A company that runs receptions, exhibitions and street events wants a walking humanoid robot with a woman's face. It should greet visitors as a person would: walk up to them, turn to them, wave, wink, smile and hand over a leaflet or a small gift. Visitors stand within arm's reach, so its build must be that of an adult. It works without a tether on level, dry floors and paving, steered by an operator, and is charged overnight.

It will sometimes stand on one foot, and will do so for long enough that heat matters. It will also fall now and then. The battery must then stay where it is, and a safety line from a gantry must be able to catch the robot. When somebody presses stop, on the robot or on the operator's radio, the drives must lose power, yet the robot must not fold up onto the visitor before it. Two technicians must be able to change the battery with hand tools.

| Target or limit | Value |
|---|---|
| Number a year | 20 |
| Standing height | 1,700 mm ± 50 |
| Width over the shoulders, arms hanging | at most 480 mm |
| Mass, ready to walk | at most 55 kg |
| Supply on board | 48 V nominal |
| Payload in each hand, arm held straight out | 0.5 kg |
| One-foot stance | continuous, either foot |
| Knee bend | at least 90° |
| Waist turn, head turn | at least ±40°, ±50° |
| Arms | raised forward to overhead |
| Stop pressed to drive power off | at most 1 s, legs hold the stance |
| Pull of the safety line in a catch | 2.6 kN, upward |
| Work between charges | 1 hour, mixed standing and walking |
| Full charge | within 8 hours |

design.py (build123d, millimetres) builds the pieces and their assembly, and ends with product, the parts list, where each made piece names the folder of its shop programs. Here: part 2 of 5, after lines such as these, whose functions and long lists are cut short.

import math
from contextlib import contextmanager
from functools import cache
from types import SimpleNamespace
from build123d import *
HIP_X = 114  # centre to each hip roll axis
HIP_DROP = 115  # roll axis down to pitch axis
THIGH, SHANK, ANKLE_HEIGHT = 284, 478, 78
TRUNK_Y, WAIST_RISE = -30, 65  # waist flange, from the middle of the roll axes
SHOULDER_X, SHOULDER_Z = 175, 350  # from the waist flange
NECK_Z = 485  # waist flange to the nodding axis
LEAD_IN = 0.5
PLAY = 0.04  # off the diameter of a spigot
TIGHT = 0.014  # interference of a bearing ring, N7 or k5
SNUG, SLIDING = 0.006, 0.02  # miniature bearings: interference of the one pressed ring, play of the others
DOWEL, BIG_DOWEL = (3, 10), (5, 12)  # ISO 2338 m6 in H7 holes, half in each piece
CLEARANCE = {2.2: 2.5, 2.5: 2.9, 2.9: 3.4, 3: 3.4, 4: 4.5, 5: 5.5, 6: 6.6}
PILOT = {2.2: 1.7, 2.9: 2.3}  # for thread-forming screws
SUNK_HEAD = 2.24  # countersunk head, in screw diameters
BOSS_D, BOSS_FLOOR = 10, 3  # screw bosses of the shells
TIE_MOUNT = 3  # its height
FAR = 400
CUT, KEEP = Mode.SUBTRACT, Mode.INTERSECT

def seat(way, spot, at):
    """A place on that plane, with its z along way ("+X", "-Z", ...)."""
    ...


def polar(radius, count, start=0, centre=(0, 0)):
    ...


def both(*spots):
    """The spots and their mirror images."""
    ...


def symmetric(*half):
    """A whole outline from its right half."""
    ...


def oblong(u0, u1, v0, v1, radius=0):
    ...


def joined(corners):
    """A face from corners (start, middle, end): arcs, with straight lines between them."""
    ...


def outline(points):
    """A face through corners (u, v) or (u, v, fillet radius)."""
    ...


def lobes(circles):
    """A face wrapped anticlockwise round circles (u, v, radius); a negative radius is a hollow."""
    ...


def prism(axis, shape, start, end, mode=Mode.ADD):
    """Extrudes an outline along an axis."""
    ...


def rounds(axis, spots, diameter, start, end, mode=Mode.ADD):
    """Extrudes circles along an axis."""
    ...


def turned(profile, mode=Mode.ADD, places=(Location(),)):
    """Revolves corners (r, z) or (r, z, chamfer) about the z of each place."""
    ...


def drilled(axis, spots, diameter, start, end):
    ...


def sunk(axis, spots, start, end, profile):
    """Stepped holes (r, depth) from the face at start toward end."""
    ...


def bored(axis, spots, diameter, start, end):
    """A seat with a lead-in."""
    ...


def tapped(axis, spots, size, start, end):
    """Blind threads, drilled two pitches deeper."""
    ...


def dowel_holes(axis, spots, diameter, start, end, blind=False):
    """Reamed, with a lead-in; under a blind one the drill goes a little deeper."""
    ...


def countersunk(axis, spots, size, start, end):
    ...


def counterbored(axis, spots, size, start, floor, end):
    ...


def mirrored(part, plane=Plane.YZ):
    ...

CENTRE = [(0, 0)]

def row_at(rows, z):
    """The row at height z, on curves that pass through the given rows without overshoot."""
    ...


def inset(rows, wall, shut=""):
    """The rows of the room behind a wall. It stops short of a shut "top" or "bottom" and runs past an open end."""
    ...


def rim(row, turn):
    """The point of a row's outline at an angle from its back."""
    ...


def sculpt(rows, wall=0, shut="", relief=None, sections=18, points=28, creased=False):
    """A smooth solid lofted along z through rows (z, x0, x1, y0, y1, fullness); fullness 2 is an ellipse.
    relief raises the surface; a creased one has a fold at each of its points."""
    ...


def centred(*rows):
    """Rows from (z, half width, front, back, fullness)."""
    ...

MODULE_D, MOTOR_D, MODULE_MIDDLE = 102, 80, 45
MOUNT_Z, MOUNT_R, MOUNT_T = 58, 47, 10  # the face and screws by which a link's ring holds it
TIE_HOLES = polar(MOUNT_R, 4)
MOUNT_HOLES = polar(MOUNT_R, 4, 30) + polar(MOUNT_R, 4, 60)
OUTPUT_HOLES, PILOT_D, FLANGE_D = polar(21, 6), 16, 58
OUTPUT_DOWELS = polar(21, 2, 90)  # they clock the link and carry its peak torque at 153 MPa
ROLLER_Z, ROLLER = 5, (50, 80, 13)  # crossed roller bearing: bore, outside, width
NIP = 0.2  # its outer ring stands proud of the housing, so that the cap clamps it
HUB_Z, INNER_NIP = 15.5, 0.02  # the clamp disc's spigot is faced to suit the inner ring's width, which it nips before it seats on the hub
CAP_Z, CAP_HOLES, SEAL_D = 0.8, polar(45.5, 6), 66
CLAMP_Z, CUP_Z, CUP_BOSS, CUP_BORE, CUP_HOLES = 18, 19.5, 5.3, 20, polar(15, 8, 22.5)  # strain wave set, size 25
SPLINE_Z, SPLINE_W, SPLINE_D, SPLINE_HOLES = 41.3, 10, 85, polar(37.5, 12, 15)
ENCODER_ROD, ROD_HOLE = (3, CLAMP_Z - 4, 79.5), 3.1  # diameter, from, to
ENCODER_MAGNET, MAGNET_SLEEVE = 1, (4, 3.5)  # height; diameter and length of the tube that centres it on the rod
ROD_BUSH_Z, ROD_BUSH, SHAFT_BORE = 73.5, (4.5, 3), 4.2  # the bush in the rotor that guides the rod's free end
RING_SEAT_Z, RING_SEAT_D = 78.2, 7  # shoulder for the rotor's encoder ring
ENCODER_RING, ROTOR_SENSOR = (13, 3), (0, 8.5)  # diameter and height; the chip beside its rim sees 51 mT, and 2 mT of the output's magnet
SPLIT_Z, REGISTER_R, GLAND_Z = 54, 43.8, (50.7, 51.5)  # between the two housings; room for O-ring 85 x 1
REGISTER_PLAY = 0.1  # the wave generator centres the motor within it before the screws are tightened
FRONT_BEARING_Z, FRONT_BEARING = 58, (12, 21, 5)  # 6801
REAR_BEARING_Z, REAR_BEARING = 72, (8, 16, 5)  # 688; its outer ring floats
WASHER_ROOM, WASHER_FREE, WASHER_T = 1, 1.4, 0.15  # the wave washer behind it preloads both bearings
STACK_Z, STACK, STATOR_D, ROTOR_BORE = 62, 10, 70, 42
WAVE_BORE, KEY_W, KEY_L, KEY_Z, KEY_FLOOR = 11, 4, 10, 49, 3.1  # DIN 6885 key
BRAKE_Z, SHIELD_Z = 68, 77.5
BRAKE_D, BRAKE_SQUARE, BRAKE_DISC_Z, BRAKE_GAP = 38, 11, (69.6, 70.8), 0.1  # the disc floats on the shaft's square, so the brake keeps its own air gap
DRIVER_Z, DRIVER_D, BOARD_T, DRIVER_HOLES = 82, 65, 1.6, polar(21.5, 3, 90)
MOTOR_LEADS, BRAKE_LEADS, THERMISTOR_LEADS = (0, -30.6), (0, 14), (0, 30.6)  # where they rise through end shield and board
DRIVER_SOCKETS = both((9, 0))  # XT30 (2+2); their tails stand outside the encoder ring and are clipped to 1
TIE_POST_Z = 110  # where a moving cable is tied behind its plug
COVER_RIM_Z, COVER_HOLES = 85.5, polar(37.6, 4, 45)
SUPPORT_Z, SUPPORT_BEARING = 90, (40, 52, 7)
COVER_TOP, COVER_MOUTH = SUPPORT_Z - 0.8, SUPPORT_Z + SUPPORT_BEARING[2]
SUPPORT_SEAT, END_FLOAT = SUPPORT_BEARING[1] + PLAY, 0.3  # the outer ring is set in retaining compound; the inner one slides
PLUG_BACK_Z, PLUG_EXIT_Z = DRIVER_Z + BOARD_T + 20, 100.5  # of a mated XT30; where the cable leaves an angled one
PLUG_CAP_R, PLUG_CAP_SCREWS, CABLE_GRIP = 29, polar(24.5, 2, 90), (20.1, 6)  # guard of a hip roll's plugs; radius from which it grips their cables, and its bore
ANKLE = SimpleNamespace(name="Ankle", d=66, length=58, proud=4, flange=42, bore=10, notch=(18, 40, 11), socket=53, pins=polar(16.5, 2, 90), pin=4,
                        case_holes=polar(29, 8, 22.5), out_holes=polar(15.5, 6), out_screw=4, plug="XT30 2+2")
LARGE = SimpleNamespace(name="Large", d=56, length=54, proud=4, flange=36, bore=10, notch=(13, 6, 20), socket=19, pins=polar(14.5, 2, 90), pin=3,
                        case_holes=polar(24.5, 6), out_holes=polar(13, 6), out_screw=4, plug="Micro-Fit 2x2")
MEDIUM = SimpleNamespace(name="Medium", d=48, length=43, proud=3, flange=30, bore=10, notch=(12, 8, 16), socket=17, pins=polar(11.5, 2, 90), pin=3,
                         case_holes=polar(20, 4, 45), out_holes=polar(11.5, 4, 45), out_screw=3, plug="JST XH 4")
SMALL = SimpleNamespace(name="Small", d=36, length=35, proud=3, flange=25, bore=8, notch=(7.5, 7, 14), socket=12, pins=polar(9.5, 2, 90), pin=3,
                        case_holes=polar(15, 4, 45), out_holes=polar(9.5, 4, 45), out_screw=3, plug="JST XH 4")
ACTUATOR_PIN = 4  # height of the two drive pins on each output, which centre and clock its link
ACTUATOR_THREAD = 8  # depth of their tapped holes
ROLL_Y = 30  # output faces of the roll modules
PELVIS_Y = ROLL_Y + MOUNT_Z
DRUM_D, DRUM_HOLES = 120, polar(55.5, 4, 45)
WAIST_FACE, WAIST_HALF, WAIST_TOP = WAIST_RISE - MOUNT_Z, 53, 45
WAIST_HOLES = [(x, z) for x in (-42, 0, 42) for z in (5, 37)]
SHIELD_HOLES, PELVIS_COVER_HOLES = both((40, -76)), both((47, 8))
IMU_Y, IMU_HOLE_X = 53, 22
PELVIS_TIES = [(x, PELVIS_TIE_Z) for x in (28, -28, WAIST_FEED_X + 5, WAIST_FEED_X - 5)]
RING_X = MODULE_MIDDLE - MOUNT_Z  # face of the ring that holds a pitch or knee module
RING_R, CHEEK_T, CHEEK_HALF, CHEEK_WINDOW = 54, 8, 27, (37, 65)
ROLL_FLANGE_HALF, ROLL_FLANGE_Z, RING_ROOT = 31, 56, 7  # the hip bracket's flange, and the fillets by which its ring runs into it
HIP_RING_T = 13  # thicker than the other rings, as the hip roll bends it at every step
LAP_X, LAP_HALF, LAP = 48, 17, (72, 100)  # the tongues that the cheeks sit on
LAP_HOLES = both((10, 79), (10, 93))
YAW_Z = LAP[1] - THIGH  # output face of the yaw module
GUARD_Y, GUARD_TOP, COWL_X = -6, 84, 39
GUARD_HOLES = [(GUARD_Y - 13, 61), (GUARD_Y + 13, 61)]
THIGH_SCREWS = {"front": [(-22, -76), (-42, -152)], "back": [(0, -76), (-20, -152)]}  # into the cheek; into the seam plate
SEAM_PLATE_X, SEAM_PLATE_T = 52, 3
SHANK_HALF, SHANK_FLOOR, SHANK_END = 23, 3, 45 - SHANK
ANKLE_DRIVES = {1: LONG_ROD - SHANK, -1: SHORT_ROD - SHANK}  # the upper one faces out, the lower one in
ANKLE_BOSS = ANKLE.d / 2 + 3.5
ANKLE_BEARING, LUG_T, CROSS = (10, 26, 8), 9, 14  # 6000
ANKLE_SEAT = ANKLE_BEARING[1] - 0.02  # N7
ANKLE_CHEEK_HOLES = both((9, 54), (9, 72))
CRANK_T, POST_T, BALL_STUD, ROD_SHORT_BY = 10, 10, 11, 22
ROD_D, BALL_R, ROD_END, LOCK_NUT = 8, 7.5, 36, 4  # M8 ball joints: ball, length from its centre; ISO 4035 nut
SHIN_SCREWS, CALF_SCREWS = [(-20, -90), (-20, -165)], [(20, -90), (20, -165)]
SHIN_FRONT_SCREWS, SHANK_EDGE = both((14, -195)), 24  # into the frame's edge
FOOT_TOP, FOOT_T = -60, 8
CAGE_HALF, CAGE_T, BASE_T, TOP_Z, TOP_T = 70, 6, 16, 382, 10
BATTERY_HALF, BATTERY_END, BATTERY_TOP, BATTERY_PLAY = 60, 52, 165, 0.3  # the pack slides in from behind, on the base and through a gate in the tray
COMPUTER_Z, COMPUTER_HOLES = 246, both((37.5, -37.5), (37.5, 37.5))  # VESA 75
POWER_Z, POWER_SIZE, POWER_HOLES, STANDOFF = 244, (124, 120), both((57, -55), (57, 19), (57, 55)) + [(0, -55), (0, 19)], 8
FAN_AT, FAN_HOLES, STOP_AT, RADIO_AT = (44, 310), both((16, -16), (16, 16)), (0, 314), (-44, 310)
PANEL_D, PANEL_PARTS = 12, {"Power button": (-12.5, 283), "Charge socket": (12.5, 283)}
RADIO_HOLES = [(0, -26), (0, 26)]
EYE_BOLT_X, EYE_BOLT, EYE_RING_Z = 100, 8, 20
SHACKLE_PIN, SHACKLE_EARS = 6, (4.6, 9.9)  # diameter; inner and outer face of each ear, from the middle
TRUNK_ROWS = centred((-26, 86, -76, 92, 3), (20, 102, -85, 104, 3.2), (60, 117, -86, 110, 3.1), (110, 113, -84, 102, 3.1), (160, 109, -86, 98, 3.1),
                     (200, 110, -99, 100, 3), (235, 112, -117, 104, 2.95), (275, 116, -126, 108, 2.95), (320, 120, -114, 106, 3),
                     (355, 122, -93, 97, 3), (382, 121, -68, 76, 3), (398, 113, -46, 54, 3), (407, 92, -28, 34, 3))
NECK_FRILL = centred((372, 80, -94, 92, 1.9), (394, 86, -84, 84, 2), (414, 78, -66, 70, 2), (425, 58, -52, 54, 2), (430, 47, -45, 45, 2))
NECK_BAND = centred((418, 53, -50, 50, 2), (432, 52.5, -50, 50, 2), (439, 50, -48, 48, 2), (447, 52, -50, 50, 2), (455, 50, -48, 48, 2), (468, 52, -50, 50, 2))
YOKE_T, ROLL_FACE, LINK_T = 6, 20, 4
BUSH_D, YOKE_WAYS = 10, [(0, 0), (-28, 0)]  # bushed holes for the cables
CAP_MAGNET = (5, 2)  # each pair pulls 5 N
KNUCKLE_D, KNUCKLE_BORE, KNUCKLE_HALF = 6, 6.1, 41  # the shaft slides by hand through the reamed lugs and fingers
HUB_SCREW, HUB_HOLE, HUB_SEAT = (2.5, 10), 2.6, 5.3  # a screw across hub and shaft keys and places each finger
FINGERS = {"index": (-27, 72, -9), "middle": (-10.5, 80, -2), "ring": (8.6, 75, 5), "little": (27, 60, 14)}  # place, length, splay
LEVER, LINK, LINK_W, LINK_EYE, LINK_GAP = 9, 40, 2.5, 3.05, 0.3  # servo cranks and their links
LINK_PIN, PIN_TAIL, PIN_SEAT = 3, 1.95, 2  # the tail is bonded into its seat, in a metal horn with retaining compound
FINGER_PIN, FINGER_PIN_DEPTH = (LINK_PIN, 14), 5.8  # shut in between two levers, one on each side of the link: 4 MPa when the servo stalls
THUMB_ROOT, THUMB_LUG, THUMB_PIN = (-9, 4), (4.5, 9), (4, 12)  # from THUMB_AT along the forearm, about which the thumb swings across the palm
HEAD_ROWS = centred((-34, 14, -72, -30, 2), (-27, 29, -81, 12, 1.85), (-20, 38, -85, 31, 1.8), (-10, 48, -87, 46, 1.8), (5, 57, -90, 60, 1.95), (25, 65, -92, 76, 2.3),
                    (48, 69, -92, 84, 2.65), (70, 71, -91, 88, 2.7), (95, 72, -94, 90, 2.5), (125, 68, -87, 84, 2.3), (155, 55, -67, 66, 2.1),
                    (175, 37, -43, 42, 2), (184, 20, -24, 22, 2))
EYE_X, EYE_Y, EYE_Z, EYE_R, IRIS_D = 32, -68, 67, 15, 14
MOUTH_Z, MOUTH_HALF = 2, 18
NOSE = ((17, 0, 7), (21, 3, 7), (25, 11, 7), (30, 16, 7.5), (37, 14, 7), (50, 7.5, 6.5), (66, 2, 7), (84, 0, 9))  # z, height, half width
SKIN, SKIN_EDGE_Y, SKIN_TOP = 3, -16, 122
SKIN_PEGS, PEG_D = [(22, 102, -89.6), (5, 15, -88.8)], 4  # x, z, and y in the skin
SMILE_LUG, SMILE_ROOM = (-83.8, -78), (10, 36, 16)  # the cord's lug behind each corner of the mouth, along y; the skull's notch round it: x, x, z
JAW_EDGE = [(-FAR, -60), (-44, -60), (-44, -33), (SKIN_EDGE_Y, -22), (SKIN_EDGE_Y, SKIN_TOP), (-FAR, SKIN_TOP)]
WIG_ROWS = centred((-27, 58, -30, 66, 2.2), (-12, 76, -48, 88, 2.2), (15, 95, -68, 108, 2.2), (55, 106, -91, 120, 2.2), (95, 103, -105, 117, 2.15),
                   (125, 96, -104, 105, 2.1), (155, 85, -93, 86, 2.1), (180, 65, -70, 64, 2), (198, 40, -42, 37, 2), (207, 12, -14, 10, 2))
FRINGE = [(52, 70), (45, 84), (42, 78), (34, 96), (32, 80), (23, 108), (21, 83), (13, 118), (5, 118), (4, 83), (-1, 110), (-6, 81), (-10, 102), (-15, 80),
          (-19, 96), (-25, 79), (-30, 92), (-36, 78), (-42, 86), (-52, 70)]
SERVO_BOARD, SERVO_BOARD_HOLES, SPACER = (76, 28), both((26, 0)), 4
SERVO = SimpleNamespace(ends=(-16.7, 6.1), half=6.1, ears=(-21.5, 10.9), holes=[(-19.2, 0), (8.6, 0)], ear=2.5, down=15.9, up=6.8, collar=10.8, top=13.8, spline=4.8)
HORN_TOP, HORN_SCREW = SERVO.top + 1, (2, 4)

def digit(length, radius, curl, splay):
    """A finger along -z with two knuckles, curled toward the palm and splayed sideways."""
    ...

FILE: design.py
@cache
def make_left_thumb():
    """Its root turns between a servo's horn, which keys it, and a pin in the frame."""
    low, high = THUMB_ROOT
    with BuildPart() as thumb:
        prism("Z", lobes([(0, 0, 7.5), (0, -14, 7.5)]), low, high)
        fillet(thumb.edges().group_by(Axis.Z)[-1], 3)
        add(Pos(0, -15, 2) * Rot(-38, 0, 0) * digit(66, 8.6, 4, 0))
        prism("Z", Rot(0, 0, -90) * horn_outline(0.1), low - 0.5, low + 3, CUT)
        drilled("Z", CENTRE, 7, low, low + 4)
        drilled("Z", CENTRE, THUMB_PIN[0] + 0.1, low, high)
    return thumb.part


def make_right_thumb():
    return mirrored(make_left_thumb(), Plane.XZ)


def bell(value, middle, width):
    return math.exp(-((value - middle) / width) ** 2)


def features(x, z):
    """How far nose, lips, chin and cheeks stand before the plain head."""
    x, nose = abs(x), 0
    if NOSE[0][0] < z < NOSE[-1][0]:
        _, high, half = row_at(NOSE, z)
        nose = high * bell(x, 0, half) + 4.5 * bell(x, 10.5, 4.2) * bell(z, 28, 5)
    line, full = MOUTH_Z + 1.2 * (x / MOUTH_HALF) ** 2, 0.45 + 0.55 * bell(x, 0, MOUTH_HALF - 5)
    lips = bell(x, 0, MOUTH_HALF - 4) * (5.5 * bell(z, line + 4.2 * full - bell(x, 0, 2.5), 3.8 * full) + 6 * bell(z, line - 5 * full, 5 * full))
    parting = 2.2 * bell(z, line, 1.5) * math.exp(-(x / MOUTH_HALF) ** 6)
    chin = 2.5 * bell(x, 0, 14) * bell(z, -22, 8)
    return nose + lips - parting + chin + 3 * bell(x, 34, 18) * bell(z, 38, 18) - 3 * bell(x, 17, 8) * bell(z, EYE_Z, 10)


@cache
def face_form(wall=0):
    """The front of the head with its features, or the room behind a skin of that thickness."""
    rows, wires = inset(HEAD_ROWS, wall, "top bottom"), []
    low = rows[0][0]
    levels = [low, low + 1.5, low + 3.5, *range(-25, -10, 3), *(k * 1.5 - 10 for k in range(30)), *range(36, 56, 3), *range(58, SKIN_TOP + 12, 6)]
    for z in levels:
        row, ring = row_at(rows, z), []
        for k in range(-24, 25):
            p = rim(row, math.pi + 0.021 * k + 1.5 * (k / 24) ** 3)
            lift = features(p.X, z) if not wall else min(features(p.X + dx, z + dz) for dx, dz in ((0, 0), (2, 0), (-2, 0), (0, 2), (0, -2)))
            ring.append(p - Vector(0, lift * min(1, max(0, (-p.Y - 45) / 25))))
        back = [Vector(ring[-1].X, 60, z), Vector(ring[0].X, 60, z)]
        wires.append(Wire([Edge.make_spline(ring, parameters=list(range(len(ring)))), *Wire.make_polygon([ring[-1], *back, ring[0]], close=False).edges()]))
    return Solid.make_loft(wires)


def eye_opening(side):
    inner, outer = Vector(side * (EYE_X - 14), EYE_Z - 2), Vector(side * (EYE_X + 15), EYE_Z + 1)
    return joined([(inner + Vector(0, 0.6), Vector(side * EYE_X, EYE_Z + 7), outer + Vector(0, 0.6)), (outer - Vector(0, 0.6), Vector(side * EYE_X, EYE_Z - 6), inner - Vector(0, 0.6))])


def eye_sockets(mode=Mode.ADD):
    with Locations(*[Location((side * EYE_X, EYE_Y, EYE_Z), (0, 0, 90)) for side in (1, -1)]):
        Sphere(EYE_R + 1.8, mode=mode)


def skin_pegs(mode):
    """Their barbs pop through the skull. The knot of a smile cord is set into each lug with silicone."""
    rounds("Y", both((MOUTH_HALF, MOUTH_Z)), 5, *SMILE_LUG, mode)
    for x, z, y in SKIN_PEGS:
        turned([(0, 0), (PEG_D / 2, 0), (PEG_D / 2, 5.5), (PEG_D / 2 + 0.5, 6), (1.2, 8), (0, 8)], mode, [seat("+Y", spot, y) for spot in both((x, z))])


@cache
def face_blank():
    """The face as a solid, trimmed to the edges of its skin."""
    with BuildPart() as blank:
        add(face_form())
        prism("X", JAW_EDGE, -FAR, FAR, KEEP)
        for side in (1, -1):
            prism("Y", eye_opening(side), -FAR, EYE_Y, CUT)
    return blank.part


def make_face_skin():
    with BuildPart() as skin:
        add(face_blank())
        add(face_form(SKIN), mode=CUT)
        eye_sockets(CUT)
        skin_pegs(Mode.ADD)
    return skin.part


def strands(turn, z):
    fade = min(1, (WIG_ROWS[-1][0] + 3 - z) / 45)
    return fade * (0.45 * math.cos(60 * turn) * (1 + 0.6 * math.sin(13 * turn)) + 0.5 * math.sin(17 * turn))


def make_wig():
    cap = centred((-30, 57, -70, 57, 2.2), (10, 65, -90, 72, 2.4), (48, 71, -95, 88, 2.7), (75, 72.5, -95, 90, 2.7)) + tuple(tuple(r) for r in inset(HEAD_ROWS, -1, "top")[8:-1])
    crown = HEAD_ROWS[-1][0] - SKIN
    with BuildPart() as wig:
        add(sculpt(WIG_ROWS, relief=strands, points=120, creased=True))
        add(sculpt(cap + centred((crown, 30, -35, 33, 2))), mode=CUT)
        prism("Y", [(-50, -40), (50, -40), (66, 20, 60), (63, 56, 30), *FRINGE, (-63, 56, 30), (-66, 20, 60)], -FAR, -20, CUT)
    return wig.part


def frill(rows, pleats):
    """Pleated cloth: flat facets between zigzag rings that open out toward the hem."""
    rings = []
    for row in rows:
        deep, turns = 4.5 * bell(row[0], rows[1][0], 26), [math.pi * k / pleats for k in range(2 * pleats)]
        rings.append([rim(row, t) + Vector(-math.sin(t), math.cos(t)) * deep * (-1) ** k for k, t in enumerate(turns)])
    facets = [corners for low, high in zip(rings, rings[1:]) for k in range(2 * pleats) for corners in ((low[k - 1], low[k], high[k - k % 2]), (high[k], high[k - 1], low[k - 1 + k % 2]))]
    return Solid(Shell([Face(Wire.make_polygon(corners)) for corners in (*facets, rings[0][::-1], rings[-1])]))


def make_neck_wrap():
    with BuildPart() as wrap:
        add(frill(NECK_FRILL, 20))
        add(sculpt(NECK_BAND, sections=14, points=12))
        drilled("Z", CENTRE, 86, SHOULDER_Z, NECK_Z)
        add(sculpt(TRUNK_ROWS, -0.05, "top", sections=30), mode=CUT)
        prism("X", [(-90, 448), (-42, 448), (-8, 465), (90, 465), (90, NECK_Z), (-90, NECK_Z)], -FAR, FAR, CUT)  # under the jaw
    return wrap.part


# ================================================================ Joint module
def make_gear_housing():
    r, seat_r, front, shoulder = MODULE_D / 2, ROLLER[1] / 2, ROLLER_Z + NIP, ROLLER_Z + ROLLER[2]
    with BuildPart() as housing:
        turned([(seat_r, front, LEAD_IN), (r, front, LEAD_IN), (r, SPLIT_Z, LEAD_IN), (REGISTER_R, SPLIT_Z, 0.3), (REGISTER_R, GLAND_Z[0]),
                (SPLINE_D / 2, GLAND_Z[0]), (SPLINE_D / 2, SPLINE_Z), (33.5, SPLINE_Z), (33.5, shoulder), (seat_r, shoulder)])
        tapped("Z", CAP_HOLES, 3, front, ROLLER_Z + 7)
        tapped("Z", SPLINE_HOLES, 4, SPLINE_Z, SPLINE_Z - 11.5)
        tapped("Z", TIE_HOLES + MOUNT_HOLES, 4, SPLIT_Z, SPLIT_Z - 12.5)
    return housing.part


def make_bearing_cap():
    with BuildPart() as cap:
        turned([(SEAL_D / 2, CAP_Z, LEAD_IN), (MODULE_D / 2, CAP_Z, 1), (MODULE_D / 2, ROLLER_Z), (SEAL_D / 2, ROLLER_Z)])
        countersunk("Z", CAP_HOLES, 3, CAP_Z, ROLLER_Z)
    return cap.part


def make_black_bearing_cap():
    return make_bearing_cap()


def make_output_hub():
    pilot, journal, spigot = (PILOT_D - PLAY) / 2, (ROLLER[0] + TIGHT) / 2, (CUP_BORE - PLAY) / 2
    end = HUB_Z - INNER_NIP
    with BuildPart() as hub:
        turned([(0, -CHEEK_T), (pilot, -CHEEK_T, LEAD_IN), (pilot, 0), (FLANGE_D / 2, 0, LEAD_IN), (FLANGE_D / 2, ROLLER_Z), (journal, ROLLER_Z),
                (journal, end, LEAD_IN), (spigot, end), (spigot, CLAMP_Z + 6, LEAD_IN), (0, CLAMP_Z + 6)])
        drilled("Z", CENTRE, 9, -CHEEK_T, 2)
        drilled("Z", CENTRE, ROD_HOLE, CLAMP_Z + 6, ENCODER_ROD[1])
        tapped("Z", OUTPUT_HOLES, 5, 0, 11.5)
        tapped("Z", CUP_HOLES, 5, end, end - 12)
        dowel_holes("Z", OUTPUT_DOWELS, BIG_DOWEL[0], 0, BIG_DOWEL[1] / 2, blind=True)
    return hub.part


def make_clamp_disc():
    """Its spigot fills the end of the bearing's bore, so that only a short collar overhangs the inner ring."""
    spigot = (ROLLER[0] - PLAY) / 2
    with BuildPart() as disc:
        turned([(CUP_BORE / 2, HUB_Z, 0.3), (spigot, HUB_Z, 0.3), (spigot, CLAMP_Z), (28, CLAMP_Z), (28, CUP_Z), (CUP_BORE / 2, CUP_Z)])
        drilled("Z", CUP_HOLES, CLEARANCE[5], HUB_Z, CUP_Z)
    return disc.part


def make_motor_housing():
    r, bore, spigot, seat_r = (MOTOR_D - PLAY) / 2, STATOR_D / 2 + 0.025, REGISTER_R - REGISTER_PLAY / 2, (FRONT_BEARING[1] + SLIDING) / 2
    boss, lip, floor = FRONT_BEARING_Z + FRONT_BEARING[2] + 1, FRONT_BEARING_Z - 1, SPLIT_Z + 2  # the lip takes the thrust of the wave generator
    with BuildPart() as housing:
        turned([(13.3, SPLIT_Z), (41.7, SPLIT_Z), (41.7, GLAND_Z[1]), (spigot, GLAND_Z[1], 0.3), (spigot, SPLIT_Z), (MODULE_D / 2, SPLIT_Z, LEAD_IN),
                (MODULE_D / 2, MOUNT_Z, LEAD_IN), (r, MOUNT_Z), (r, SHIELD_Z, 0.3), (bore, SHIELD_Z, 0.3), (bore, STACK_Z), (34, STACK_Z), (34, floor),
                (16, floor), (16, boss), (seat_r, boss, 0.3), (seat_r, FRONT_BEARING_Z), (9.5, FRONT_BEARING_Z), (9.5, lip), (13.3, lip)])
        drilled("Z", MOUNT_HOLES, CLEARANCE[4], SPLIT_Z, MOUNT_Z)
        sunk("Z", TIE_HOLES, MOUNT_Z, SPLIT_Z, [(3.3, 0), (3.3, 2.2), (CLEARANCE[4] / 2, 2.2), (CLEARANCE[4] / 2, MOUNT_Z - SPLIT_Z)])
        tapped("Z", COVER_HOLES, 2.5, SHIELD_Z, SHIELD_Z - 7)
    return housing.part


def make_rotor_shaft():
    nose, front, rear, rim_r = (WAVE_BORE - SLIDING) / 2, (FRONT_BEARING[0] + SNUG) / 2, (REAR_BEARING[0] - SLIDING) / 2, (ROTOR_BORE - PLAY) / 2
    hub_top, shoulder, web, groove = SPLINE_Z + 15.2, FRONT_BEARING_Z + FRONT_BEARING[2], BRAKE_Z - 3, SPLINE_Z - 1.1
    bore, bush, cup, tail = SHAFT_BORE / 2, ROD_BUSH[0] / 2, BRAKE_D / 2 + 0.5, (RING_SEAT_D - PLAY) / 2
    with BuildPart() as shaft:
        turned([(bore, 38.5), (nose, 38.5, LEAD_IN), (nose, groove), (5.25, groove), (5.25, SPLINE_Z), (nose, SPLINE_Z), (nose, hub_top), (front, hub_top),  # DIN 471 groove
                (front, shoulder), (7.2, shoulder), (7.2, web), (cup, web), (cup, STACK_Z - 1), (22.5, STACK_Z - 1), (22.5, STACK_Z), (rim_r, STACK_Z),
                (rim_r, STACK_Z + STACK, 0.3), (cup, STACK_Z + STACK), (cup, BRAKE_Z), (5, BRAKE_Z), (5, REAR_BEARING_Z), (rear, REAR_BEARING_Z),
                (rear, RING_SEAT_Z, 0.2), (tail, RING_SEAT_Z), (tail, 80, 0.3), (bush, 80), (bush, ROD_BUSH_Z), (bore, ROD_BUSH_Z)])
        prism("Z", brake_square().make_holes([Wire.make_circle(4)]), BRAKE_Z, REAR_BEARING_Z - 0.7)
        prism("Y", key_outline(), KEY_FLOOR, WAVE_BORE, CUT)
    return shaft.part


def brake_square(play=0):
    half = (BRAKE_SQUARE + play) / 2
    return outline(oblong(-half, half, -half, half, 1.5))


def key_outline():
    return lobes([(0, KEY_Z + way * (KEY_L - KEY_W) / 2, KEY_W / 2) for way in (1, -1)])


def make_end_shield():
    r, spigot, seat_r, floor = (MOTOR_D - PLAY) / 2, STATOR_D / 2, (REAR_BEARING[1] + SLIDING) / 2, SHIELD_Z + 2
    lip, brake = REAR_BEARING_Z + REAR_BEARING[2] + WASHER_ROOM, BRAKE_D / 2 + 0.05
    with BuildPart() as shield:
        turned([(seat_r, REAR_BEARING_Z, 0.3), (10, REAR_BEARING_Z), (10, SHIELD_Z), (brake, SHIELD_Z), (brake, 74.5), (24.5, 74.5), (24.5, SHIELD_Z),
                (33.6, SHIELD_Z), (33.6, 76), (spigot, 76), (spigot, SHIELD_Z), (r, SHIELD_Z), (r, DRIVER_Z), (spigot, DRIVER_Z), (spigot, floor),
                (7.1, floor), (7.1, lip), (seat_r, lip)])
        rounds("Z", DRIVER_HOLES, 5, floor, DRIVER_Z)
        drilled("Z", DRIVER_HOLES, 2.5, REAR_BEARING_Z, DRIVER_Z)
        drilled("Z", COVER_HOLES, CLEARANCE[2.5], SHIELD_Z, DRIVER_Z)
        drilled("Z", [MOTOR_LEADS, BRAKE_LEADS, THERMISTOR_LEADS], 5.5, SHIELD_Z, DRIVER_Z)
    return shield.part


def make_rear_cover():
    r, spigot, journal, top = (MOTOR_D - PLAY) / 2, (STATOR_D - PLAY) / 2, (SUPPORT_BEARING[0] - PLAY) / 2, COVER_TOP
    with BuildPart() as cover:
        turned([(33.5, DRIVER_Z - 1.5), (spigot, DRIVER_Z - 1.5, 0.3), (spigot, DRIVER_Z), (r, DRIVER_Z), (r, COVER_RIM_Z, 0.3), (35, COVER_RIM_Z), (35, top, LEAD_IN),
                (21.5, top), (21.5, SUPPORT_Z - END_FLOAT), (journal, SUPPORT_Z - END_FLOAT),
                (journal, COVER_MOUTH, LEAD_IN), (17, COVER_MOUTH, LEAD_IN),
                (17, top - 1.5), (33.5, top - 1.5)])
        drilled("Z", COVER_HOLES, CLEARANCE[2.5], DRIVER_Z, COVER_RIM_Z)
    return cover.part


def make_encoder_rod():
    """Takes the output's angle through the hollow rotor to the driver board."""
    return ring(0, *ENCODER_ROD)


def make_magnet_sleeve():
    return ring(ROD_HOLE, MAGNET_SLEEVE[0], ENCODER_MAGNET - MAGNET_SLEEVE[1], ENCODER_MAGNET)


def make_tie_post():
    """Stands in a rear cover's bore between the two plugs, and takes the pull and bending of the cable that crosses the joint"""
    half, mouth = DRIVER_SOCKETS[0][0] - 3.4, COVER_MOUTH
    with BuildPart() as post:
        turned([(0, SUPPORT_Z + 1), (16.9, SUPPORT_Z + 1, LEAD_IN), (16.9, mouth), (19, mouth), (19, mouth + 1.5, LEAD_IN), (0, mouth + 1.5)])
        prism("Z", oblong(-half, half, -FAR, FAR), 0, FAR, KEEP)
        prism("X", symmetric((6, mouth), (3, TIE_POST_Z - 3), (3, TIE_POST_Z + 3, 1)), -half, half)
    return post.part


def cable_grooves():
    """Half in the collar and half in the cap, with flared mouths."""
    r = CABLE_GRIP[1] / 2
    for side in (1, -1):
        sunk("X", [(0, PLUG_EXIT_Z)], side * (PLUG_CAP_R + 4), 0, [(r + 3, 0), (r, 5), (r, PLUG_CAP_R - 12)])


def make_plug_collar():
    """Bonded over a hip roll's rear cover. It stands on the cover's rim, which takes a fall in place of the plugs and the board"""
    bore, relief = CABLE_GRIP[0], COVER_TOP + 0.8
    with BuildPart() as collar:
        turned([(bore, relief, LEAD_IN), (31, relief), (31, COVER_TOP), (35, COVER_TOP), (35, COVER_TOP + 2), (PLUG_CAP_R, PLUG_EXIT_Z), (bore, PLUG_EXIT_Z)])
        cable_grooves()
        drilled("Z", PLUG_CAP_SCREWS, PILOT[2.9], COVER_TOP, PLUG_EXIT_Z)
    return collar.part


def make_plug_cap():
    """Shuts the bore, keeps both angled plugs in their sockets and clamps their cables on the collar"""
    roof, top = PLUG_BACK_Z + 1, PLUG_BACK_Z + 4.5
    with BuildPart() as cap:
        turned([(0, PLUG_EXIT_Z), (PLUG_CAP_R, PLUG_EXIT_Z), (PLUG_CAP_R, top, LEAD_IN), (0, top)])
        for x, _ in DRIVER_SOCKETS:
            prism("Z", oblong(x - math.copysign(3.6, x), math.copysign(CABLE_GRIP[0], x), -11, 11, 2), PLUG_EXIT_Z, roof, CUT)
        cable_grooves()
        counterbored("Z", PLUG_CAP_SCREWS, 2.9, top, PLUG_EXIT_Z + BOSS_FLOOR, PLUG_EXIT_Z)
    return cap.part


def make_driver_board():
    with BuildPart() as board:
        rounds("Z", CENTRE, DRIVER_D, 0, BOARD_T)
        drilled("Z", DRIVER_HOLES, 2.7, 0, BOARD_T)
        drilled("Z", [(0, -DRIVER_D / 2)], 9, 0, BOARD_T)
        drilled("Z", [(0, DRIVER_D / 2)], 7, 0, BOARD_T)
        drilled("Z", [BRAKE_LEADS], 4, 0, BOARD_T)
    return board.part


def ring(bore, outside, start, end):
    with BuildPart() as part:
        turned([(bore / 2, start), (outside / 2, start), (outside / 2, end), (bore / 2, end)])
    return part.part

def bearing_ring(size, outer):
    """One ring of a rolling bearing; the row of balls or rollers is a ridge on the inner one"""
    bore, outside, width = size
    pitch, half, middle = (bore + outside) / 4, (outside - bore) / 10, width / 2
    face = pitch + half * (0.8 if outer else -0.8)
    edge, tip = (outside if outer else bore) / 2, pitch + 1.5 * half + 0.04 * outer
    flank = tip - (face if outer else pitch + 0.5 * half)
    root = [] if outer else [(pitch + 0.5 * half, middle - flank)]
    lower = [(edge, 0, 0.3), (face, 0), (face, middle - flank), *root]
    with BuildPart() as part:
        turned([*lower, (tip, middle), *((p[0], width - p[1], *p[2:]) for p in lower[::-1])])
    return part.part


def make_output_seal():
    with BuildPart() as seal:
        turned([(FLANGE_D / 2, 1.5), (31.5, 1), (SEAL_D / 2, 1), (SEAL_D / 2, 4.6), (31.5, 4.6), (31.5, 2.2), (FLANGE_D / 2, 3)])
    return seal.part


def make_circular_spline():
    with BuildPart() as spline:
        turned([(31.8, 0), (SPLINE_D / 2, 0, 0.3), (SPLINE_D / 2, SPLINE_W, 0.3), (31.8, SPLINE_W)])
        drilled("Z", SPLINE_HOLES, CLEARANCE[4], 0, SPLINE_W)
    return spline.part


def make_flexspline():
    teeth, top = SPLINE_Z - CUP_Z, SPLINE_Z - CUP_Z + SPLINE_W
    with BuildPart() as cup:
        turned([(CUP_BORE / 2, 0), (20, 0), (20, 0.4), (31.1, 0.4, 2.6), (31.1, teeth - 0.8), (31.5, teeth), (31.5, top), (30.4, top), (30.4, 1.1, 2.3),
                (20, 1.1), (20, CUP_BOSS), (CUP_BORE / 2, CUP_BOSS)])
        drilled("Z", CUP_HOLES, CLEARANCE[5], 0, CUP_BOSS)
    return cup.part


def make_wave_generator():
    with BuildPart() as plug:
        turned([(WAVE_BORE / 2, 0), (30.2, 0), (30.2, 9.7), (27.8, 9.7), (27.8, 7), (24.2, 7), (24.2, 9.7), (12.55, 9.7), (12.55, 15.2), (WAVE_BORE / 2, 15.2)])
        prism("Z", oblong(-KEY_W / 2, KEY_W / 2, 0, WAVE_BORE / 2 + 1.8), 0, 16, CUT)
    return plug.part


def make_key():
    with BuildPart() as key:
        prism("Y", key_outline(), KEY_FLOOR, KEY_FLOOR + KEY_W)
    return key.part


def make_circlip():
    with BuildPart() as clip:
        add(ring(10.5, 14.2, -1, 0))
        prism("Z", oblong(-1, 1, -10, 0), -1, 0, CUT)
    return clip.part


def make_stator():
    with BuildPart() as stator:
        turned([(25.5, 0), (STATOR_D / 2, 0), (STATOR_D / 2, STACK), (25.5, STACK)])
        with BuildSketch(Plane.XY.offset(-5)):  # eighteen coils
            with PolarLocations(29.3, 18, 10):
                Rectangle(6.6, 8.4)
        extrude(amount=STACK + 8)
        turned([(26.5, STACK + 3), (32, STACK + 3), (32, STACK + 4.5), (26.5, STACK + 4.5)])  # ring that links them
    return stator.part


def make_magnet_ring():
    return ring(ROTOR_BORE, 49.8, 0, STACK)


def make_brake_disc():
    with BuildPart() as disc:
        rounds("Z", CENTRE, BRAKE_D - 4, *BRAKE_DISC_Z)
        prism("Z", brake_square(0.06), *BRAKE_DISC_Z, CUT)
    return disc.part


def make_brake_coil():
    """Magnet, armature and counter plate, which come set round the disc."""
    with BuildPart() as brake:
        add(ring(20.2, BRAKE_D, BRAKE_Z + 0.5, SHIELD_Z))
        drilled("Z", CENTRE, BRAKE_D - 3, BRAKE_DISC_Z[0] - BRAKE_GAP / 2, BRAKE_DISC_Z[1] + BRAKE_GAP / 2)
    return brake.part


def make_encoder_ring():
    """Its ten poles cancel on the axis, where the output's magnet is read."""
    return ring(RING_SEAT_D, ENCODER_RING[0], 0, ENCODER_RING[1])


def make_encoder_magnet():
    return ring(0, ENCODER_ROD[0], 0, ENCODER_MAGNET)


def make_rod_bush():
    return ring(ENCODER_ROD[0] + 0.05, ROD_BUSH[0] + PLAY, 0, ROD_BUSH[1])


def make_wave_washer():
    """Three waves, at their free height."""
    rise = (WASHER_FREE - WASHER_T) / 2
    strip = Wire.make_polygon([(r, 0, z) for r, z, _ in oblong(6.7, 7.9, -WASHER_T / 2, WASHER_T / 2)])
    wave = Solid.make_loft([Pos(0, 0, rise * math.cos(math.radians(3 * turn))) * Rot(0, 0, turn) * strip for turn in range(0, 121, 10)], ruled=True)
    with BuildPart() as washer:
        with PolarLocations(0, 3):
            add(wave)
    return washer.part


def make_o_ring():
    with BuildPart() as seal:
        Torus(SPLINE_D / 2 + 0.5, 0.5)
    return seal.part


# ================================================================ Bought units and standard parts
def actuator_race(size, play):
    r = size.flange / 2 + play
    return [(r, -play), (r, 11.5), (r + 1.5, 13), (r, 14.5), (r, 16 + play)]


def case_threads(size):
    """The ankle's actuator is held by its front, the others by their back."""
    return (size.proud, size.proud + ACTUATOR_THREAD) if size is ANKLE else (size.length, size.length - ACTUATOR_THREAD)


def actuator_case(size):
    near, half, deep = size.notch
    with BuildPart() as case:
        turned([(size.bore / 2, size.proud), (size.d / 2, size.proud, LEAD_IN), (size.d / 2, size.length, LEAD_IN), (size.bore / 2, size.length, 1)])
        turned([(0, 0), *actuator_race(size, 0.05), (0, 16.05)], CUT)
        for way in (1, -1):  # two sockets, for the daisy chain
            prism("Z", oblong(-half, half, way * near, way * size.d), size.length - deep, size.length, CUT)
            if size is ANKLE:  # they look along the shank, out of two flats
                prism("Y", oblong(-10.2, 10.2, size.socket - 2.7, size.socket + 2.7), way * near, way * (near - 6), CUT)
            else:
                wide, high = (3.6, 3.6) if size is LARGE else (6.3, 3)
                prism("Z", oblong(-wide, wide, way * size.socket - high, way * size.socket + high), size.length - deep, size.length - deep - 4, CUT)
        drilled("Z", size.case_holes, 3, *case_threads(size))
    return case.part


def actuator_output(size):
    with BuildPart() as output:
        turned([(size.bore / 2, 0, 1), *actuator_race(size, 0), (size.bore / 2, 16)])
        drilled("Z", size.out_holes, size.out_screw, 0, ACTUATOR_THREAD + 1)
        turned([(0, -ACTUATOR_PIN), (size.pin / 2 - 0.01, -ACTUATOR_PIN, 0.3), (size.pin / 2 - 0.01, 0), (0, 0)], places=[Pos(*spot) for spot in size.pins])
    return output.part


def make_output_bearing_outer():
    return bearing_ring(ROLLER, True)


def make_output_bearing_inner():
    return bearing_ring(ROLLER, False)


def make_front_bearing_outer():
    return bearing_ring(FRONT_BEARING, True)


def make_front_bearing_inner():
    return bearing_ring(FRONT_BEARING, False)


def make_rear_bearing_outer():
    return bearing_ring(REAR_BEARING, True)


def make_rear_bearing_inner():
    return bearing_ring(REAR_BEARING, False)


def make_support_bearing_outer():
    return bearing_ring(SUPPORT_BEARING, True)


def make_support_bearing_inner():
    return bearing_ring(SUPPORT_BEARING, False)


def make_ankle_bearing_outer():
    return bearing_ring(ANKLE_BEARING, True)


def make_ankle_bearing_inner():
    return bearing_ring(ANKLE_BEARING, False)


def make_ankle_actuator_case():
    return actuator_case(ANKLE)


def make_ankle_actuator_output():
    return actuator_output(ANKLE)


def make_large_actuator_case():
    return actuator_case(LARGE)


def make_large_actuator_output():
    return actuator_output(LARGE)


def make_medium_actuator_case():
    return actuator_case(MEDIUM)


def make_medium_actuator_output():
    return actuator_output(MEDIUM)


def make_small_actuator_case():
    return actuator_case(SMALL)


def make_small_actuator_output():
    return actuator_output(SMALL)


def servo_block(room=0, ear_room=0):
    """Case and ears of a micro servo, grown by room; ears that slide into slots get ear_room on their faces."""
    with BuildPart() as block:
        prism("Z", oblong(SERVO.ends[0] - room, SERVO.ends[1] + room, -SERVO.half - room, SERVO.half + room), -SERVO.down - room, SERVO.up + room)
        prism("Z", oblong(SERVO.ears[0] - room, SERVO.ears[1] + room, -SERVO.half - room, SERVO.half + room), -ear_room, SERVO.ear + ear_room)
    return block.part


def make_servo_case():
    with BuildPart() as case:
        add(servo_block())
        rounds("Z", CENTRE, 11.6, SERVO.up, SERVO.collar)
        turned([(0, 4.95), (3.55, 4.95), (3.55, 7.05), (SERVO.spline / 2 + 0.03, 7.05), (SERVO.spline / 2 + 0.03, SERVO.top), (0, SERVO.top)], CUT)
        drilled("Z", SERVO.holes, 2.3, 0, SERVO.ear)
    return case.part


def make_servo_output():
    with BuildPart() as output:
        turned([(0, 5), (3.5, 5), (3.5, 7), (SERVO.spline / 2, 7), (SERVO.spline / 2, SERVO.top, 0.3), (0, SERVO.top)])
    return output.part


def make_hand_servo_case():
    return make_servo_case()


def make_hand_servo_output():
    with BuildPart() as output:
        add(make_servo_output())
        drilled("Z", CENTRE, HORN_SCREW[0], SERVO.top, SERVO.top - HORN_SCREW[1])
    return output.part


def horn_outline(room=0):
    return lobes([(0, 0, 3.8 + room), (LEVER, 0, 2.5 + room)])


def make_servo_horn():
    """Its socket has the servo's 25 teeth"""
    with BuildPart() as horn:
        prism("Z", horn_outline(), CRANK_FACE - 3, CRANK_FACE)
        rounds("Z", CENTRE, 6.5, CRANK_FACE, HORN_TOP)
        drilled("Z", CENTRE, SERVO.spline, 0, SERVO.top)
        drilled("Z", CENTRE, 2.2, 0, HORN_TOP)
        drilled("Z", [(LEVER, 0)], 2, 0, HORN_TOP)
    return horn.part


def dowel(diameter, length):
    with BuildPart() as pin:
        turned([(0, 0), (diameter / 2, 0, diameter / 10), (diameter / 2, length, diameter / 10), (0, length)])
    return pin.part


def make_dowel():
    return dowel(*DOWEL)


def make_output_dowel():
    return dowel(*BIG_DOWEL)


def make_thumb_pin():
    return dowel(*THUMB_PIN)


SCREW_HEADS = {"ISO4762": {2: (3.8, 2), 2.5: (4.5, 2.5), 3: (5.5, 3), 4: (7, 4), 5: (8.5, 5)}, "ISO7380": {2.5: (4.7, 1.4), 3: (5.7, 1.65), 4: (7.6, 2.2), 5: (9.5, 2.75)},
               "TAPPING": {2.2: (4.2, 1.8), 2.9: (5.5, 2.4)}, "LOW": {4: (6, 2)}}


def make_screw(kind, size, length):
    r = size / 2
    head, high = (SUNK_HEAD * size, 0) if kind == "ISO10642" else SCREW_HEADS[kind][size]
    tip = [(0.1 * size, -length), (r, 0.8 * size - length)] if kind == "TAPPING" else [(r, -length, 0.12 * size)]
    if kind == "ISO10642":
        top = [(r, r - head / 2), (head / 2, 0)]
    elif kind in ("ISO4762", "LOW"):
        top = [(r, 0), (head / 2, 0), (head / 2, high)]
    else:
        top = [(r, 0), (head / 2, 0), (head / 2, 0.3 * high), (0.27 * head, high)]
    with BuildPart() as screw:
        turned([(0, -length), *tip, *top, (0, high)])
        prism("Z", polar(0.36 * size, 6), high, high - 0.35 * size, CUT)
    return screw.part


def make_ankle_pin():
    """Low-head shoulder screw: shoulder 10 x 11, thread M8."""
    with BuildPart() as pin:
        turned([(0, -20), (4, -20, 0.8), (4, -11), (ANKLE_BEARING[0] / 2 - 0.01, -11, 0.3), (ANKLE_BEARING[0] / 2 - 0.01, 0), (7.5, 0), (7.5, 2.5, 0.8), (0, 2.5)])
        prism("Z", polar(2.3, 6), 2.5, -1, CUT)
    return pin.part


def make_rod_end():
    """The ball's centre is the origin, its stud lies along x and the shank along z."""
    with BuildPart() as end:
        rounds("X", CENTRE, 22, -4.4, 4.4)
        turned([(0, 6), (4.2, 6), (4.2, 13), (6.2, 19), (6.2, ROD_END - 6), (0, ROD_END - 6)])
        prism("Z", polar(7.5, 6, 30), ROD_END - 6, ROD_END)
        drilled("Z", CENTRE, ROD_D, ROD_END, ROD_SHORT_BY - 2)
        Sphere(BALL_R + 0.04, rotation=(0, 90, 0), mode=CUT)
    return end.part


def make_ball_stud():
    """The stud points along -z."""
    with BuildPart() as stud:
        Sphere(BALL_R)
        turned([(0, 0), (3.4, 0), (3.4, -8.5), (ROD_D / 2, -8.5), (ROD_D / 2, -BALL_STUD - CRANK_T + 0.5, 0.5), (0, -BALL_STUD - CRANK_T + 0.5)])
        prism("Z", polar(6.9, 6), -8.5, -BALL_STUD)
    return stud.part


def make_lock_nut():
    with BuildPart() as nut:
        prism("Z", polar(7.5, 6, 30), 0, LOCK_NUT)
        drilled("Z", CENTRE, ROD_D, 0, LOCK_NUT)
    return nut.part


def make_battery():
    """Its sockets look back."""
    with BuildPart() as pack:
        prism("Y", oblong(-BATTERY_HALF, BATTERY_HALF, BASE_T, BATTERY_TOP, 8), -BATTERY_END, BATTERY_END)
        ends = pack.edges().group_by(Axis.Y)
        chamfer(ends[0] + ends[-1], 2)
    return pack.part


def panel_part(face):
    with BuildPart() as part:
        turned([(0, -18), (5, -18), (5, -12), (PANEL_D / 2, -12), (PANEL_D / 2, 0), (7.5, 0), (7.5, 2, 0.8), *face])
    return part.part


def panel_nut(size):
    with BuildPart() as nut:
        prism("Z", polar(0.68 * size, 6), 0, 3)
        drilled("Z", CENTRE, size, 0, 3)
    return nut.part


def make_power_button():
    return panel_part([(4.5, 2), (4.5, 4, LEAD_IN), (0, 4)])


def make_power_button_nut():
    return panel_nut(PANEL_D)


def make_charge_socket():
    return panel_part([(2.85, 2), (2.85, -8), (1.25, -8), (1.25, 0, LEAD_IN), (0, 0)])


def make_charge_socket_nut():
    return panel_nut(PANEL_D)


def make_computer():
    """From its mounting face; its sockets look up, along y."""
    with BuildPart() as box:
        prism("Z", oblong(-57, 57, -54, 54, 8), 0, 42)
        with BuildSketch(Plane.XY.offset(42)):  # cooling fins
            with GridLocations(8, 0, 12, 1):
                Rectangle(5, 120)
        extrude(amount=-10, mode=CUT)
        drilled("Z", COMPUTER_HOLES, 4, 0, 8)
    return box.part


def make_inertial_unit():
    with BuildPart() as unit:
        prism("Z", oblong(-IMU_HOLE_X - 4, IMU_HOLE_X + 4, -14, 14, 3), 0, 3)
        prism("Z", oblong(-17, 17, -14, 14, 2), 3, 14)
        drilled("Z", both((IMU_HOLE_X, 0)), CLEARANCE[3], 0, 3)
    return unit.part


def make_stop_receiver():
    with BuildPart() as unit:
        prism("Z", oblong(-16, 16, -30, 30, 3), 0, 3)
        prism("Z", oblong(-16, 16, -21, 21, 2), 3, 18)
        drilled("Z", RADIO_HOLES, CLEARANCE[3], 0, 3)
    return unit.part


def make_stop_button():
    with BuildPart() as button:
        turned([(0, -26), (7, -26), (7, -14), (8, -14), (8, 0), (12, 0), (12, 14), (8, 14), (8, 22), (15, 22), (15, 34, 3), (0, 34)])
    return button.part


def make_stop_nut():
    return panel_nut(16)


def make_fan():
    with BuildPart() as fan:
        prism("Z", oblong(-20, 20, -20, 20, 3), 0, 10)
        turned([(10, 0), (19, 0), (19, 10), (10, 10)], CUT)
        with Locations((0, 0, 5)), PolarLocations(14.5, 7):  # blades
            Box(10.4, 8, 0.8, rotation=(45, 0, 0))
        drilled("Z", FAN_HOLES, CLEARANCE[3], 0, 10)
    return fan.part


def make_eye_bolt():
    with BuildPart() as bolt:
        turned([(0, -13), (EYE_BOLT / 2, -13, LEAD_IN), (EYE_BOLT / 2, 0), (10, 0), (10, 4), (5.5, 9), (0, 9)])
        with Locations((0, 0, EYE_RING_Z)):
            Torus(13.5, 3.5, rotation=(90, 0, 0))
    return bolt.part


def make_shackle():
    """Its pin lies along y and its bow along x; the ear at +y is threaded."""
    with BuildPart() as shackle:
        path = lobes([(0, 0, 7.25), (17, 0, 7.25)]).outer_wire()
        with BuildSketch(Plane(path @ 0, z_dir=path % 0)):
            Circle(2.5)
        sweep(path=path)
        prism("Z", oblong(-20, -1, -20, 20), -4, 4, CUT)
        for side in (1, -1):
            rounds("Y", CENTRE, 12.5, side * SHACKLE_EARS[0], side * SHACKLE_EARS[1])
        drilled("Y", CENTRE, SHACKLE_PIN, 0, FAR)
        drilled("Y", CENTRE, SHACKLE_PIN + 0.5, 0, -FAR)
    return shackle.part


def make_shackle_pin():
    """Its collar seats on z = 0."""
    r, tip = SHACKLE_PIN / 2, -2 * SHACKLE_EARS[1] - 0.6
    with BuildPart() as pin:
        turned([(0, tip), (r, tip, LEAD_IN), (r, 0), (5.5, 0), (5.5, 2), (0, 2)])
        rounds("X", [(0, 6)], 10, -1.5, 1.5)
        drilled("X", [(0, 6)], 4, -1.5, 1.5)
    return pin.part


def make_hip_plug():
    """A mated pair of XT30 (2+2) plugs, along x."""
    with BuildPart() as plug:
        prism("X", [(-7.5, 0), (7.5, 0), (7.5, 6, 2), (-7.5, 6, 2)], -11, 11)
        prism("Y", oblong(-0.3, 0.3, 5.4, 7), -8, 8, CUT)
    return plug.part


def make_cable_bush():
    r = BUSH_D / 2
    with BuildPart() as bush:
        turned([(r - 0.9, 0.2 - YOKE_T), (r + 0.04, 0.2 - YOKE_T, 0.3), (r + 0.04, 0), (r + 1, 0), (r + 1, 0.8), (r - 0.9, 0.8, LEAD_IN)])
    return bush.part


def make_tie_mount():
    """The cable lies along x."""
    with BuildPart() as mount:
        prism("Z", oblong(-4, 4, -4, 4, 1), 0, TIE_MOUNT)
        prism("Y", oblong(-1.6, 1.6, 0.8, 2), -4, 4, CUT)
    return mount.part


def make_link_pin():
    """The link lies on z = 0 and runs on the plain journal, whose shoulder seats on the lever."""
    tail, journal, head = PIN_TAIL / 2, LINK_PIN / 2, LINK_W + 0.2
    with BuildPart() as pin:
        turned([(0, -3.2), (tail, -3.2, 0.2), (tail, -LINK_GAP), (journal, -LINK_GAP), (journal, head), (2.25, head), (2.25, head + 1), (0, head + 1)])
    return pin.part


def make_finger_pin():
    return dowel(*FINGER_PIN)


def make_lid_pin():
    return ring(0, 2, 0, 30)


def make_knuckle_shaft():
    with BuildPart() as shaft:
        rounds("Y", CENTRE, KNUCKLE_D, -KNUCKLE_HALF, KNUCKLE_HALF)
        chamfer(shaft.edges().filter_by(GeomType.CIRCLE), LEAD_IN)
        drilled("X", [(y, 0) for y, *_ in FINGERS.values()], HUB_SCREW[0], -KNUCKLE_D, KNUCKLE_D)
    return shaft.part


def make_cap_magnet():
    return ring(0, CAP_MAGNET[0], 0, CAP_MAGNET[1])


def make_long_spacer():
    return ring(3.2, 6, 0, STANDOFF)


def make_short_spacer():
    return ring(3.2, 6, 0, SPACER)


# ================================================================ Pelvis and legs
def module_seat(axis, centre, face, back):
    """Pilot bore and screw holes for a joint module that comes in at face."""
    bored(axis, [centre], MOTOR_D, face, back)
    drilled(axis, [(centre[0] + u, centre[1] + v) for u, v in MOUNT_HOLES], CLEARANCE[4], face, back)


def make_pelvis_plate():
    back = PELVIS_Y + MOUNT_T
    with BuildPart() as plate:
        prism("Y", lobes([(HIP_X, 0, DRUM_D / 2), (57, 73, -20), (-57, 73, -20), (-HIP_X, 0, DRUM_D / 2), (-38, -32, -20), (38, -32, -20)]), PELVIS_Y, back)
        for x in (HIP_X, -HIP_X):
            module_seat("Y", (x, 0), PELVIS_Y, back)
            drilled("Y", [(x + u, v) for u, v in DRUM_HOLES], CLEARANCE[3], PELVIS_Y, back)
        drilled("Y", WAIST_HOLES, CLEARANCE[5], PELVIS_Y, back)
        drilled("Y", PELVIS_TIES, CLEARANCE[3], PELVIS_Y, back)
    return plate.part


def make_waist_bracket():
    under = WAIST_FACE - MOUNT_T
    with BuildPart() as bracket:
        prism("Z", symmetric((WAIST_HALF, -85, 14), (WAIST_HALF, PELVIS_Y)), under, WAIST_FACE)
        prism("Z", oblong(-WAIST_HALF, WAIST_HALF, 26, PELVIS_Y), WAIST_FACE, WAIST_TOP)
        prism("Z", oblong(-46, 46, 32, 73, 9), WAIST_FACE, WAIST_TOP, CUT)
        prism("Z", oblong(29, 44, 38, 58, 6.5), under, WAIST_FACE, CUT)  # lead of the inertial unit
        module_seat("Z", (0, TRUNK_Y), WAIST_FACE, under)
        tapped("Y", WAIST_HOLES, 5, PELVIS_Y, PELVIS_Y - 11.3)
        drilled("Z", SHIELD_HOLES, 4, under, WAIST_FACE)
        drilled("Z", both((IMU_HOLE_X, IMU_Y)), 3, under, WAIST_FACE)
        drilled("Z", PELVIS_COVER_HOLES, CLEARANCE[3], under, WAIST_FACE)
    return bracket.part


@cache
def make_left_hip_bracket():
    back, front, low = RING_X - HIP_RING_T, ROLL_Y - MOUNT_T, ROLL_FLANGE_Z - 2 * RING_ROOT
    root = [(back, ROLL_FLANGE_Z - RING_ROOT, RING_ROOT), (back, low), (RING_X, low), (RING_X, ROLL_FLANGE_Z, RING_ROOT)]
    with BuildPart() as bracket:
        prism("X", lobes([(0, 0, RING_R), (ROLL_Y + 10, 52, -10), (ROLL_Y, HIP_DROP, 0), (front, HIP_DROP, 0), (front - 7, GUARD_TOP + 4, -7), (-18, 61, 8)]), back, RING_X)
        prism("Y", symmetric((ROLL_FLANGE_HALF, ROLL_FLANGE_Z), (ROLL_FLANGE_HALF, HIP_DROP + 30, 26)) + root, front, ROLL_Y)
        module_seat("X", (0, 0), RING_X, back)
        drilled("X", GUARD_HOLES, CLEARANCE[3], back, RING_X)
        bored("Y", [(0, HIP_DROP)], PILOT_D, ROLL_Y, front)
        drilled("Y", [(u, HIP_DROP + v) for u, v in OUTPUT_HOLES], CLEARANCE[5], front, ROLL_Y)
        dowel_holes("Y", [(u, HIP_DROP + v) for u, v in OUTPUT_DOWELS], BIG_DOWEL[0], ROLL_Y, front)
    return bracket.part


def make_right_hip_bracket():
    return mirrored(make_left_hip_bracket())


def cheek(shape):
    """A side of a fork: the axis is the origin, its inner face lies on z = 0 and its lap toward +y."""
    prism("Z", shape, 0, CHEEK_T)
    prism("Z", oblong(-LAP_HALF - 0.03, LAP_HALF + 0.03, LAP[0] - 4, FAR, 3.5), 0, LAP_X - MODULE_MIDDLE, CUT)
    prism("Z", oblong(-18, 18, *CHEEK_WINDOW, 7), 0, CHEEK_T, CUT)
    countersunk("Z", LAP_HOLES, 5, CHEEK_T, 0)


def cheek_outline(radius):
    return lobes([(0, 0, radius), (CHEEK_HALF - 5, LAP[1] - 5, 5), (5 - CHEEK_HALF, LAP[1] - 5, 5)])


def cheek_drive_holes():
    bored("Z", CENTRE, PILOT_D, 0, CHEEK_T)
    drilled("Z", OUTPUT_HOLES, CLEARANCE[5], 0, CHEEK_T)
    dowel_holes("Z", OUTPUT_DOWELS, BIG_DOWEL[0], 0, CHEEK_T)


def cheek_shell_holes():
    y, z = THIGH_SCREWS["front"][0]
    drilled("Z", [(y, -z), (0, -z), (-y, -z)], 3, 0, CHEEK_T)


def make_hip_cheek():
    with BuildPart() as part:
        cheek(symmetric((40, -26, 5), (40, 18, 30), (CHEEK_HALF, 56, 30), (CHEEK_HALF, LAP[1], 5)))
        cheek_drive_holes()
        cheek_shell_holes()
    return part.part


def make_knee_cheek():
    with BuildPart() as part:
        cheek(cheek_outline(29))
        cheek_drive_holes()
    return part.part


def make_bearing_cheek():
    with BuildPart() as part:
        cheek(cheek_outline(31))
        bored("Z", CENTRE, SUPPORT_SEAT, 0, SUPPORT_BEARING[2])
        drilled("Z", CENTRE, SUPPORT_BEARING[1] - 3, 0, CHEEK_T)
        cheek_shell_holes()
    return part.part


def make_yaw_ring():
    face = YAW_Z + MOUNT_Z
    with BuildPart() as part:
        prism("Z", lobes([(0, 0, RING_R), (0, -RING_R - 3, 5)]), face, face + MOUNT_T)
        drilled("Z", [(0, -RING_R - 3)], CLEARANCE[4], face, face + MOUNT_T)  # cable tie
        for side in (1, -1):
            prism("Z", oblong(side * (MOTOR_D / 2 + 0.5), side * LAP_X, -LAP_HALF, LAP_HALF), face, -LAP[0])
        module_seat("Z", (0, 0), face, face + MOUNT_T)
        drilled("X", [(y, -z) for y, z in LAP_HOLES], 5, -LAP_X, LAP_X)
    return part.part


def make_knee_bridge():
    with BuildPart() as bridge:
        prism("Z", symmetric((28, -33, 14), (38, -LAP_HALF, 8), (LAP_X, -LAP_HALF), (LAP_X, LAP_HALF), (38, LAP_HALF, 8), (28, 33, 14)), *LAP)
        bored("Z", CENTRE, PILOT_D, LAP[1], LAP[0])
        counterbored("Z", OUTPUT_HOLES, 5, LAP[0], LAP[1] - MOUNT_T, LAP[1])
        dowel_holes("Z", OUTPUT_DOWELS, BIG_DOWEL[0], LAP[1], LAP[1] - BIG_DOWEL[1] / 2 - 1, blind=True)
        for side in (1, -1):
            tapped("X", LAP_HOLES, 5, side * LAP_X, side * (LAP_X - 9))
    return bridge.part


def make_seam_plate():
    half = (THIGH_SCREWS["back"][1][0] - THIGH_SCREWS["front"][1][0]) / 2
    with BuildPart() as plate:
        prism("Z", lobes([(half, 0, 5), (-half, 0, 5)]), 0, SEAM_PLATE_T)
        drilled("Z", both((half, 0)), 3, 0, SEAM_PLATE_T)
    return plate.part


def make_shank_frame():
    upper, lower = ANKLE_DRIVES.values()
    between = (upper + lower) / 2
    edge = [(15, SHANK_END + 4, 4), (42, lower - 46, -20), (0, lower, ANKLE_BOSS), (48, between, -22), (0, upper, ANKLE_BOSS), (SHANK_EDGE + 20, upper + 44, -20), (SHANK_EDGE + 20, -66, -20)]
    with BuildPart() as frame:
        prism("X", lobes([*edge, (0, 0, RING_R), *((-y, z, r) for y, z, r in edge[::-1])]), -SHANK_HALF, SHANK_HALF)
        prism("X", oblong(-FAR, FAR, -RING_R, FAR), RING_X, SHANK_HALF, CUT)
        module_seat("X", (0, 0), RING_X, -SHANK_HALF)
        for z0, z1, half in ((-130, -64, 16), (-206, -138, 16), (between - 6.5, between + 6.5, 16)):
            prism("X", oblong(-half, half, z0, z1, min(8.5, (z1 - z0) / 2 - 0.5)), -SHANK_HALF, SHANK_HALF, CUT)
        drilled("Y", SHIN_FRONT_SCREWS, 3, -SHANK_EDGE, SHANK_EDGE)
        for side, z in ANKLE_DRIVES.items():
            floor = side * (SHANK_HALF - SHANK_FLOOR)
            bored("X", [(0, z)], ANKLE.d + 0.4, -side * SHANK_HALF, floor)
            drilled("X", [(0, z)], ANKLE.flange + 3, -SHANK_HALF, SHANK_HALF)
            countersunk("X", [(u, z + v) for u, v in ANKLE.case_holes], 3, side * SHANK_HALF, floor)
            tapped("X", [(y, v - SHANK) for y, v in ANKLE_CHEEK_HOLES], 4, side * SHANK_HALF, side * (SHANK_HALF - 12.5))
            tapped("X", SHIN_SCREWS + CALF_SCREWS, 3, side * SHANK_HALF, side * (SHANK_HALF - 7))
    return frame.part


def ankle_bearing_seat():
    bored("Z", CENTRE, ANKLE_SEAT, LUG_T, LUG_T - ANKLE_BEARING[2])
    drilled("Z", CENTRE, ANKLE_BEARING[1] - 3, 0, LUG_T)


def make_ankle_cheek():
    with BuildPart() as part:
        prism("Z", lobes([(0, 0, 20), (11, 74, 5), (-11, 74, 5)]), 0, LUG_T)
        ankle_bearing_seat()
        countersunk("Z", ANKLE_CHEEK_HOLES, 4, LUG_T, 0)
    return part.part


def foot_dowel_holes(axis, spots):
    dowel_holes(axis, spots, DOWEL[0], FOOT_TOP, FOOT_TOP + DOWEL[1] / 2 + 1, blind=True)
